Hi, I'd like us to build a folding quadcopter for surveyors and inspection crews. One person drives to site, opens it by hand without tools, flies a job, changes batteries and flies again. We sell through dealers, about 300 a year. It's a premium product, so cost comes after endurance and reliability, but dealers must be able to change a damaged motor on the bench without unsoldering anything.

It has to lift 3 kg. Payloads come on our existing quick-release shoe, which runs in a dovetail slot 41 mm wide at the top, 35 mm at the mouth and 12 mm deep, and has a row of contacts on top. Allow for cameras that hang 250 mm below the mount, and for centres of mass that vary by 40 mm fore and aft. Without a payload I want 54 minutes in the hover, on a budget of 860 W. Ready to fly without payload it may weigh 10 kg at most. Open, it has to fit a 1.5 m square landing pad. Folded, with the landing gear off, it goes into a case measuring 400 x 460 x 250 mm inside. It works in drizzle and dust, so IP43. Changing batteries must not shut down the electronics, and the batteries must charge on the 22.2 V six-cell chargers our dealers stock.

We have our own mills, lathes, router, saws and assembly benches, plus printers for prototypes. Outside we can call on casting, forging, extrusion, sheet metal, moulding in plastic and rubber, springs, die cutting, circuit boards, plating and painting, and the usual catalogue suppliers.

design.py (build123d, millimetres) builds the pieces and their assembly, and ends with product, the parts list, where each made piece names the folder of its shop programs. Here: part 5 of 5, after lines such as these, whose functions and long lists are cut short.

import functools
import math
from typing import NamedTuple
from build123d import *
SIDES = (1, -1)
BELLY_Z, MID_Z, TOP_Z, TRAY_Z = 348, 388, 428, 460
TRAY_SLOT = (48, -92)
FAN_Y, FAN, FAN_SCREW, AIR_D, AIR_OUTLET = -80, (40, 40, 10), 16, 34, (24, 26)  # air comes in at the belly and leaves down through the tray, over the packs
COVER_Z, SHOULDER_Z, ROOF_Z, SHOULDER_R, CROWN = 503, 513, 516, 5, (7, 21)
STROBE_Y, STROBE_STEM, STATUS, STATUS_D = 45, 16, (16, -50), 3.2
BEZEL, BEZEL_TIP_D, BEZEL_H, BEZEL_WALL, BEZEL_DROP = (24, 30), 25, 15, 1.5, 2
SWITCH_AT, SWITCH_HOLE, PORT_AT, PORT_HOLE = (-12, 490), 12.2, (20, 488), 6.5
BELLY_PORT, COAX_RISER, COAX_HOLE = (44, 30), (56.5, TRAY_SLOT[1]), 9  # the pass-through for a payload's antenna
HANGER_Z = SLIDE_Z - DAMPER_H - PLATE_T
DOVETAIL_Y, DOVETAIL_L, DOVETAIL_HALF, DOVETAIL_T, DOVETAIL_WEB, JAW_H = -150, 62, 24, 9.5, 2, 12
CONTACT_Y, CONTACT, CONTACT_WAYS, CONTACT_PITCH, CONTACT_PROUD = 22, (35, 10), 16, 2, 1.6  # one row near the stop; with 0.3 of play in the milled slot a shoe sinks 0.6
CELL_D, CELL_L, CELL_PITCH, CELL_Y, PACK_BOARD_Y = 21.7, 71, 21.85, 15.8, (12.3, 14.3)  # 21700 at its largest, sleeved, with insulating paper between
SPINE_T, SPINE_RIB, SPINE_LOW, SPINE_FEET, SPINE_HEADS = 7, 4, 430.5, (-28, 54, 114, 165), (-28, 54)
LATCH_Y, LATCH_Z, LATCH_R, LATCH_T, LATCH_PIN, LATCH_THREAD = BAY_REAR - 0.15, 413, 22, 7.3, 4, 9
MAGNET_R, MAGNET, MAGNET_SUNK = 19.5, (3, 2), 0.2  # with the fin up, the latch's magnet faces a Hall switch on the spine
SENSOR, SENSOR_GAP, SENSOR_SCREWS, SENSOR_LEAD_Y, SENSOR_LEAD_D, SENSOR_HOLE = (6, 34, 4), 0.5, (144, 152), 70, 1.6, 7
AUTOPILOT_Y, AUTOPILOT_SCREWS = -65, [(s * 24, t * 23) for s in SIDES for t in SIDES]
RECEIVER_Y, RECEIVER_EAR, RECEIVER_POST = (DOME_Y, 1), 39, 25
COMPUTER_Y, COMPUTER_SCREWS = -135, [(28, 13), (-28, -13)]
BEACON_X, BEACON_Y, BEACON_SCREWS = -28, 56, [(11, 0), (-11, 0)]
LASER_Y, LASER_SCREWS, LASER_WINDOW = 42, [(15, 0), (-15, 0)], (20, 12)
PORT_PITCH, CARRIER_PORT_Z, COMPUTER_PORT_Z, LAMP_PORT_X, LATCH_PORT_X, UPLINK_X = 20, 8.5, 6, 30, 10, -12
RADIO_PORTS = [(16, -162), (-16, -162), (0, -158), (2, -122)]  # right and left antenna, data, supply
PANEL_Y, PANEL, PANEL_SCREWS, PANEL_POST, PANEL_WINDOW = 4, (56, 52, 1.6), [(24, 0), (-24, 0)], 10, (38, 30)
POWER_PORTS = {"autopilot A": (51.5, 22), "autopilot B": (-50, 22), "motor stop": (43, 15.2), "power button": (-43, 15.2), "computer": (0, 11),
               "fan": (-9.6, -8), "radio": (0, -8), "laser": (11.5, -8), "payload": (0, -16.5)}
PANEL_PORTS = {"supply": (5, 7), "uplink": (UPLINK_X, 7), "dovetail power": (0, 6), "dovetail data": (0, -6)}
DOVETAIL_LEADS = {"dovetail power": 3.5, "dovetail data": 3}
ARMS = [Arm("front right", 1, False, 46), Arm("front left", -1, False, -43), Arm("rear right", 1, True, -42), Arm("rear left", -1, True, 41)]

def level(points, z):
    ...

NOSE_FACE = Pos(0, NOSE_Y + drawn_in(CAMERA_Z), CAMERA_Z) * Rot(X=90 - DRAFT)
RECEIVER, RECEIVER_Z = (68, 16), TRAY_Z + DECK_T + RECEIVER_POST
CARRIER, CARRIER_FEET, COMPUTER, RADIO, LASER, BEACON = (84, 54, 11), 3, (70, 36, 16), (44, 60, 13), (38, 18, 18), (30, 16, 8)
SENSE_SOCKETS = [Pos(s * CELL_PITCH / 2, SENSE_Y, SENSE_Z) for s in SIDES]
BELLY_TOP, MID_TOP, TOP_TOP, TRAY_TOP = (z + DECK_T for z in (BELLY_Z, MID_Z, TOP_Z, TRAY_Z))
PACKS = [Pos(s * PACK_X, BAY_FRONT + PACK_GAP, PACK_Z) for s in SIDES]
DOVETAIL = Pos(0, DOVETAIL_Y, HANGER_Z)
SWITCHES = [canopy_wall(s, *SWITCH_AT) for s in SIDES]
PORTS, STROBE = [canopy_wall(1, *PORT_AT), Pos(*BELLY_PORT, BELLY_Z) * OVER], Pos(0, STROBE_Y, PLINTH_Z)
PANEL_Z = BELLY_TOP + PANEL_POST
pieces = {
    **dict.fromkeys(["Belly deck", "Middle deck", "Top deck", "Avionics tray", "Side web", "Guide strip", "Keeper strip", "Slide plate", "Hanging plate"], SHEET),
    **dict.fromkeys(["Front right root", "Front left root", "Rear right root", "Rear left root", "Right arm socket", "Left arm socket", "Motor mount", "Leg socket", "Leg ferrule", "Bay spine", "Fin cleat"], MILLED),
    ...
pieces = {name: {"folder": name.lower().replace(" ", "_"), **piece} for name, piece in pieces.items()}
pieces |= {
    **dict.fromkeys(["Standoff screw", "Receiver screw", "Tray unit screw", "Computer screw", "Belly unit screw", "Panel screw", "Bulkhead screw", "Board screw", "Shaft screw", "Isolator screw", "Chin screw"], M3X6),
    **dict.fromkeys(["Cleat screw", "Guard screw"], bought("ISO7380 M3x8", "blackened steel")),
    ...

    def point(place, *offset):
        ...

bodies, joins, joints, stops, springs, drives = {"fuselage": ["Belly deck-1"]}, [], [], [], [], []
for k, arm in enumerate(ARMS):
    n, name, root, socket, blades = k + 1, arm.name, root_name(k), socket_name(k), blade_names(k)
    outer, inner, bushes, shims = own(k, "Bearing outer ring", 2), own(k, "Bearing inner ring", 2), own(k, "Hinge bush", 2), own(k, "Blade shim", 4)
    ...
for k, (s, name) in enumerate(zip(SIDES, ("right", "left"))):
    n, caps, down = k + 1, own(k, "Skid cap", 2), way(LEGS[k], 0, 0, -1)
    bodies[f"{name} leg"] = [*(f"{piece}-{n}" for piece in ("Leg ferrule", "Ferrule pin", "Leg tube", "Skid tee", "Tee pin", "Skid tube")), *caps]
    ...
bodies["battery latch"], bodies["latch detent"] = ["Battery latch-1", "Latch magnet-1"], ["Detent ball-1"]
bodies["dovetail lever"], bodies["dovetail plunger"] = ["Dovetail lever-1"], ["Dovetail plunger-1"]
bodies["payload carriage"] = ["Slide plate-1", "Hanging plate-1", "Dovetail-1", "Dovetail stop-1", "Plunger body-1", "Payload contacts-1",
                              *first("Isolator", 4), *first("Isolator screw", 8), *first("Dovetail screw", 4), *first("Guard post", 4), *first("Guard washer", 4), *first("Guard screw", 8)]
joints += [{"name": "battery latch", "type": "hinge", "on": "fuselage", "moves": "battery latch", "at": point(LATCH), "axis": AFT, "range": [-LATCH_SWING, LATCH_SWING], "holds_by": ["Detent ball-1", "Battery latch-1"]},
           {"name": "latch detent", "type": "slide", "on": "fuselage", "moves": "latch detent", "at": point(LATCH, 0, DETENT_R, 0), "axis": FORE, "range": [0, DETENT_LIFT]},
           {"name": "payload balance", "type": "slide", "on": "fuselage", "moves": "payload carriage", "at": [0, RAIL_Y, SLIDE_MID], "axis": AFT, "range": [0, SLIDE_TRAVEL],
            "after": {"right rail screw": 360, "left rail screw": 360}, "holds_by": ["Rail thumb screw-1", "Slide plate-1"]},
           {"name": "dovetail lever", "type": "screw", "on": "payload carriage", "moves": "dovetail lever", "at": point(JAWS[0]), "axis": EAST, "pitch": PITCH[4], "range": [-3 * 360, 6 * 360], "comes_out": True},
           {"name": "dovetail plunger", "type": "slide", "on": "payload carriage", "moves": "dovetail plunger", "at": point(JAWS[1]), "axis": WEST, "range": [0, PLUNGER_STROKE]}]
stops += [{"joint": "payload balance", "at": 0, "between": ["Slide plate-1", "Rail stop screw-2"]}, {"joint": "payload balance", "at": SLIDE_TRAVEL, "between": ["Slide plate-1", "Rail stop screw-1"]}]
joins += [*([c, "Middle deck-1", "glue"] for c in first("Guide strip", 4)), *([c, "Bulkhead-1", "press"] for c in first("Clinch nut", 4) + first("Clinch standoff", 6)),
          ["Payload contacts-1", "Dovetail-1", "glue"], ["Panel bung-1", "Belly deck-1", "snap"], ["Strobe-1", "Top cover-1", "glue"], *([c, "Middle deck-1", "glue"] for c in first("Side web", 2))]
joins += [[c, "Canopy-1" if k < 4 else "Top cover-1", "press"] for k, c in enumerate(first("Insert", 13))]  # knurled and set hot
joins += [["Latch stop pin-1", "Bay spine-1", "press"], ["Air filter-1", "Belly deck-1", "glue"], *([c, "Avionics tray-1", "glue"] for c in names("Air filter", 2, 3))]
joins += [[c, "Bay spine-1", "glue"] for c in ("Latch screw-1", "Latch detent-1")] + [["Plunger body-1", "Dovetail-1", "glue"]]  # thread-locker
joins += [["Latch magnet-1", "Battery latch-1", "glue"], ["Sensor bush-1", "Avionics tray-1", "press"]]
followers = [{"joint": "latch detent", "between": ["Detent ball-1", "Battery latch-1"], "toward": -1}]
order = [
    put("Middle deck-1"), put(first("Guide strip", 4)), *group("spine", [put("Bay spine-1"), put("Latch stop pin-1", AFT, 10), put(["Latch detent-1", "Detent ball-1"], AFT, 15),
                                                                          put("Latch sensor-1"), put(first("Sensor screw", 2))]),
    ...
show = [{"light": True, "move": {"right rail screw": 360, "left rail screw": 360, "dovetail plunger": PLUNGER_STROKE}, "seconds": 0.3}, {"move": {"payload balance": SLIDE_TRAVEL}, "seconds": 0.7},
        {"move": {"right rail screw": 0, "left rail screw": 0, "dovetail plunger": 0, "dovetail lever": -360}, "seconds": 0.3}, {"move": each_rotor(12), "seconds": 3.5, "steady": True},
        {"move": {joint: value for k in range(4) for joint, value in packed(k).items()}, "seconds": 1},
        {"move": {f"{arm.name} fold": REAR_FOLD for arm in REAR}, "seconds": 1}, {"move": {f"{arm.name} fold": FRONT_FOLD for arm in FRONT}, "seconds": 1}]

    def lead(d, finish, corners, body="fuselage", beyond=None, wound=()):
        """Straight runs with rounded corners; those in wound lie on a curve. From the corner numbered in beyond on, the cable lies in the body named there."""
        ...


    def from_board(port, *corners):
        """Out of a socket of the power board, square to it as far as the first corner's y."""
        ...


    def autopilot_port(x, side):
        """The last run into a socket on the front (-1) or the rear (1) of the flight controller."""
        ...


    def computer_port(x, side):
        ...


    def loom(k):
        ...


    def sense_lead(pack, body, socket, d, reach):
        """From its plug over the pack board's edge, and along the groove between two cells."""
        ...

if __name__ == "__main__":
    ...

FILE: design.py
    # Supply rails
    #   22.2 V, 60 A in the loaded hover and 135 A at full thrust: each pack through its own fuse, protection board and a switch on the power board.
    #     On the ground the switches' diodes join the packs, so either can be swapped. Either arm line closes both switches: in flight the packs share the load
    #     and take back the motors' braking current. The flight controller holds the motors to 100 A if it loses a pack.
    #     The bus stands at 25.2 V at most. A suppressor holds it under 34 V at 20 A of braking; its capacitors and the controllers are rated 50 V.
    #   5 V A, 3 A (flight controller only), 5 V B, 3 A (its second input, computer, laser), 12 V 3 A (radio, fan): step-down converters on the power board
    #   Payload, 18 V 1.5 A and 12 V 3 A: two current-limited converters on the payload board, behind a 5 A fuse. They are off until a payload's shoe is home
    #     and closes the loop across two contacts. No rail or bus that the aircraft flies on reaches the payload.
    # Motors: each has a 50 V 50 A controller with its own capacitors in its mount, fed by two 14 AWG silicone leads from an XT60 socket behind a 40 A fuse; the stator's three 16 AWG leads plug into it.
    #   A shielded lead brings CAN 1, which only the motors use, and the run line. There is no brake and no encoder. The light board plugs into the controller's 5 V.
    #   At each hinge the leads lie in a 10 mm slit corrugated nylon conduit, 72 long, which slides in the throat bush.
    # Packs: the board is screwed to the cell block's terminals, and seven taps and two thermistors plug into it. It balances and cuts off each group, and reports
    #   current, charge, cell voltages and temperature on CAN 2, which also reads the laser; a divider gives each pack's voltage as well.
    # Motor stop button: closes, and so grounds the run line of all four controllers. An open contact or wire stops no rotor; the controllers stop if CAN 1 falls silent.
    #   They report the line's voltage, which shows the resistor at the button, and thus a whole loop. Power button: wakes the packs.
    # Arming: only with the latch sensor on, both packs within 0.5 V, the stop loop whole and both leads alive. A fault of these in flight gives a warning.
    # Flight controller: two leads from the power board, each with CAN 1, an arm line, and two contacts each for 5 V and ground: it flies on either.
    #   It feeds and reads both receivers, beacon, latch sensor, strobe and lamps, and talks to the computer. The leads to canopy and cover lie in loops, and are unplugged with the shell lifted.
    # Computer: own supply lead; it feeds and reads the nose camera, takes the payload's Ethernet, serial and shutter lines, and passes data to the radio,
    #   whose coaxial leads run to the front stubs.
    # Coaxial ports: one lead joins the socket on the canopy to the one in the belly, for a payload's satellite antenna.
    RED, SHEATH = "#b01820 rubber", "black rubber"
    RADIO_TOP, PANEL_TOP, PORT_Z, RISER_Y, HIGH_Z = BELLY_TOP + RADIO[2] + 2, PANEL_Z + PANEL[2], TRAY_TOP + CARRIER_PORT_Z, TRAY_SLOT[1], SWITCH_AT[1]
    LASER_PORT_Z, BELLY_RUN_Z, DROP_Y = BELLY_TOP + LASER[2] - 2, 378, -104
    panel = {name: (x, PANEL_Y - y) for name, (x, y) in PANEL_PORTS.items()}
    contacts_y, laser = DOVETAIL_Y + CONTACT_Y, POWER_PORTS["laser"]
    cables = [
        *(sense_lead(pack, f"{side} pack", socket, d, cells * CELL_L) for pack, side in zip(PACKS, ("right", "left")) for socket, d, cells in zip(SENSE_SOCKETS, (2.2, 1.6), (2, 1.5))),
        lead(SENSOR_LEAD_D, SHEATH, [*((0, y, LATCH_Z + MAGNET_R) for y in (LATCH_Y - SENSOR_GAP - SENSOR[1], SPINE_FEET[2])), (0, SENSOR_LEAD_Y, TRAY_Z - 3.7), (0, SENSOR_LEAD_Y, PORT_Z),
                                     (LATCH_PORT_X, 30, PORT_Z), autopilot_port(LATCH_PORT_X, 1)[1]]),
        *(cable for k in range(len(ARMS)) for cable in loom(k)),
        *(lead(2.5, SHEATH, from_board(port, RISER_Y, (port[0], RISER_Y, PORT_Z), (s * 58, AUTOPILOT_Y, PORT_Z), (s * (CARRIER[0] / 2 + 2), AUTOPILOT_Y, PORT_Z)))
          for s, port in zip(SIDES, (POWER_PORTS["autopilot A"], POWER_PORTS["autopilot B"]))),
        *(lead(2, SHEATH, from_board(port, RISER_Y, (port[0], RISER_Y, HIGH_Z), (s * 47, SWITCH_AT[0], HIGH_Z), point(place, 0, 0, -15)))
          for s, port, place in zip(SIDES, (POWER_PORTS["motor stop"], POWER_PORTS["power button"]), SWITCHES)),
        lead(2.5, SHEATH, from_board(POWER_PORTS["computer"], computer_port(0, 1)[1][1])),
        lead(2.5, SHEATH, from_board(POWER_PORTS["radio"], RADIO_PORTS[3][1], (*RADIO_PORTS[3], RADIO_TOP))),
        lead(1.6, SHEATH, from_board(POWER_PORTS["fan"], FAN_Y - FAN[1] / 2 + 1, (POWER_PORTS["fan"][0], FAN_Y - FAN[1] / 2 + 1, BELLY_TOP + FAN[2]))),
        *(lead(0.9, finish, from_board((laser[0] + x, laser[1]), DROP_Y, *level([(laser[0] + x, DROP_Y), (13 + x, 6)], BELLY_RUN_Z), *level([(x, 20), (x, LASER_Y - LASER[1] / 2 - 2)], LASER_PORT_Z)))
          for x, finish in zip((-1.9, -0.6, 0.6, 1.9), (RED, SHEATH, SHEATH, SHEATH))),
        lead(3.5, SHEATH, from_board(POWER_PORTS["payload"], DROP_Y, *level([(0, DROP_Y), panel["supply"]], BELLY_RUN_Z), (*panel["supply"], PANEL_TOP))),
        lead(2.5, SHEATH, [(*panel["uplink"], PANEL_TOP), *level([panel["uplink"], (UPLINK_X, -101)], BELLY_RUN_Z), (UPLINK_X, -101, TOP_TOP + COMPUTER_PORT_Z), computer_port(UPLINK_X, 1)[1]]),
        *(lead(d, SHEATH, [(*panel[name], PANEL_Z), (*panel[name], 334.5), (s * 24, -45, 342), (s * 6, contacts_y, 342), (s * 6, contacts_y, HANGER_Z)], beyond=(3, "payload carriage"))
          for s, (name, d) in zip(SIDES, DOVETAIL_LEADS.items())),
        *(lead(2.2, SHEATH, [(0, y, RECEIVER_Z - 4), (0, y, PORT_Z), autopilot_port(0, side)[1]]) for y, side in zip(RECEIVER_Y, (-1, 1))),
        lead(2, SHEATH, [point(PORTS[0], 0, 0, -10), (COAX_RISER[0], *PORT_AT), (COAX_RISER[0], 0, 480), (*COAX_RISER, 480), *level([COAX_RISER, (40.5, -60), (40.5, 10), BELLY_PORT], BELLY_RUN_Z), point(PORTS[1], 0, 0, -10)]),
        lead(2.2, SHEATH, [(PORT_PITCH, COMPUTER_Y + 13, TOP_TOP + COMPUTER[2] + 2), (PORT_PITCH, COMPUTER_Y + 13, PORT_Z), autopilot_port(PORT_PITCH, -1)[1]]),

        lead(2.2, SHEATH, [point(NOSE_FACE, 0, 11 - BEZEL_DROP, -13), (0, -186, 481), (46, -180, 478), (46, -150, 472), (-46, -150, 470), (-46, -176.5, 468), (0, -176.5, 468),
                           (0, -176.5, TOP_TOP + COMPUTER_PORT_Z), computer_port(0, -1)[1]]),
        lead(2.2, SHEATH, [(*RADIO_PORTS[2], RADIO_TOP), (*RADIO_PORTS[2], 394), (0, -176, 408), (PORT_PITCH, -176, 418), *computer_port(PORT_PITCH, -1)]),
        lead(1.6, SHEATH, [(BEACON_X, BEACON_Y - BEACON[1] / 2, TRAY_TOP + 4), (BEACON_X, 30, TRAY_TOP + 4), *autopilot_port(-PORT_PITCH, 1)]),
        lead(1.6, SHEATH, [point(STROBE, 0, 0, -9), (0, STROBE_Y, 476), (40, 60, 474), (48, 30, 472), (PORT_PITCH, 10, PORT_Z), autopilot_port(PORT_PITCH, 1)[1]]),
        *(lead(1.2, SHEATH, [(s * x, y, z) for x, y, z in ((*STATUS, ROOF_Z - 8), (*STATUS, 502), (STATUS[0], -88, 502), (39, -88, 494), (40, -32, 488), (LAMP_PORT_X, -32, 488),
                                                            (LAMP_PORT_X, STATUS[1], 488), (LAMP_PORT_X, STATUS[1], TRAY_TOP + CARRIER_FEET + CARRIER[2] + 2))]) for s in SIDES),
    ]

    product = {
        "name": "Folding industrial quadcopter", "yearly": 300, "pieces": pieces, "bodies": bodies, "joins": joins, "joints": joints, "stops": stops, "springs": springs,
        "followers": followers, "drives": drives, "cables": cables, "order": order, "show": show, "balances": True,
        "tools": [{"on": "Dovetail-1", "at": point(DOVETAIL, 0, DOVETAIL_L / 2, -DOVETAIL_T), "payload_kg": 3}],
        "carries": [{"on": ["Dovetail-1"], "newtons": 30}],
        "spec": {"grams": 8500, "size": [None, None, 520], "volts": 22.2, "watts": 860, "ip": 43, "run_hours": 0.9},
    }
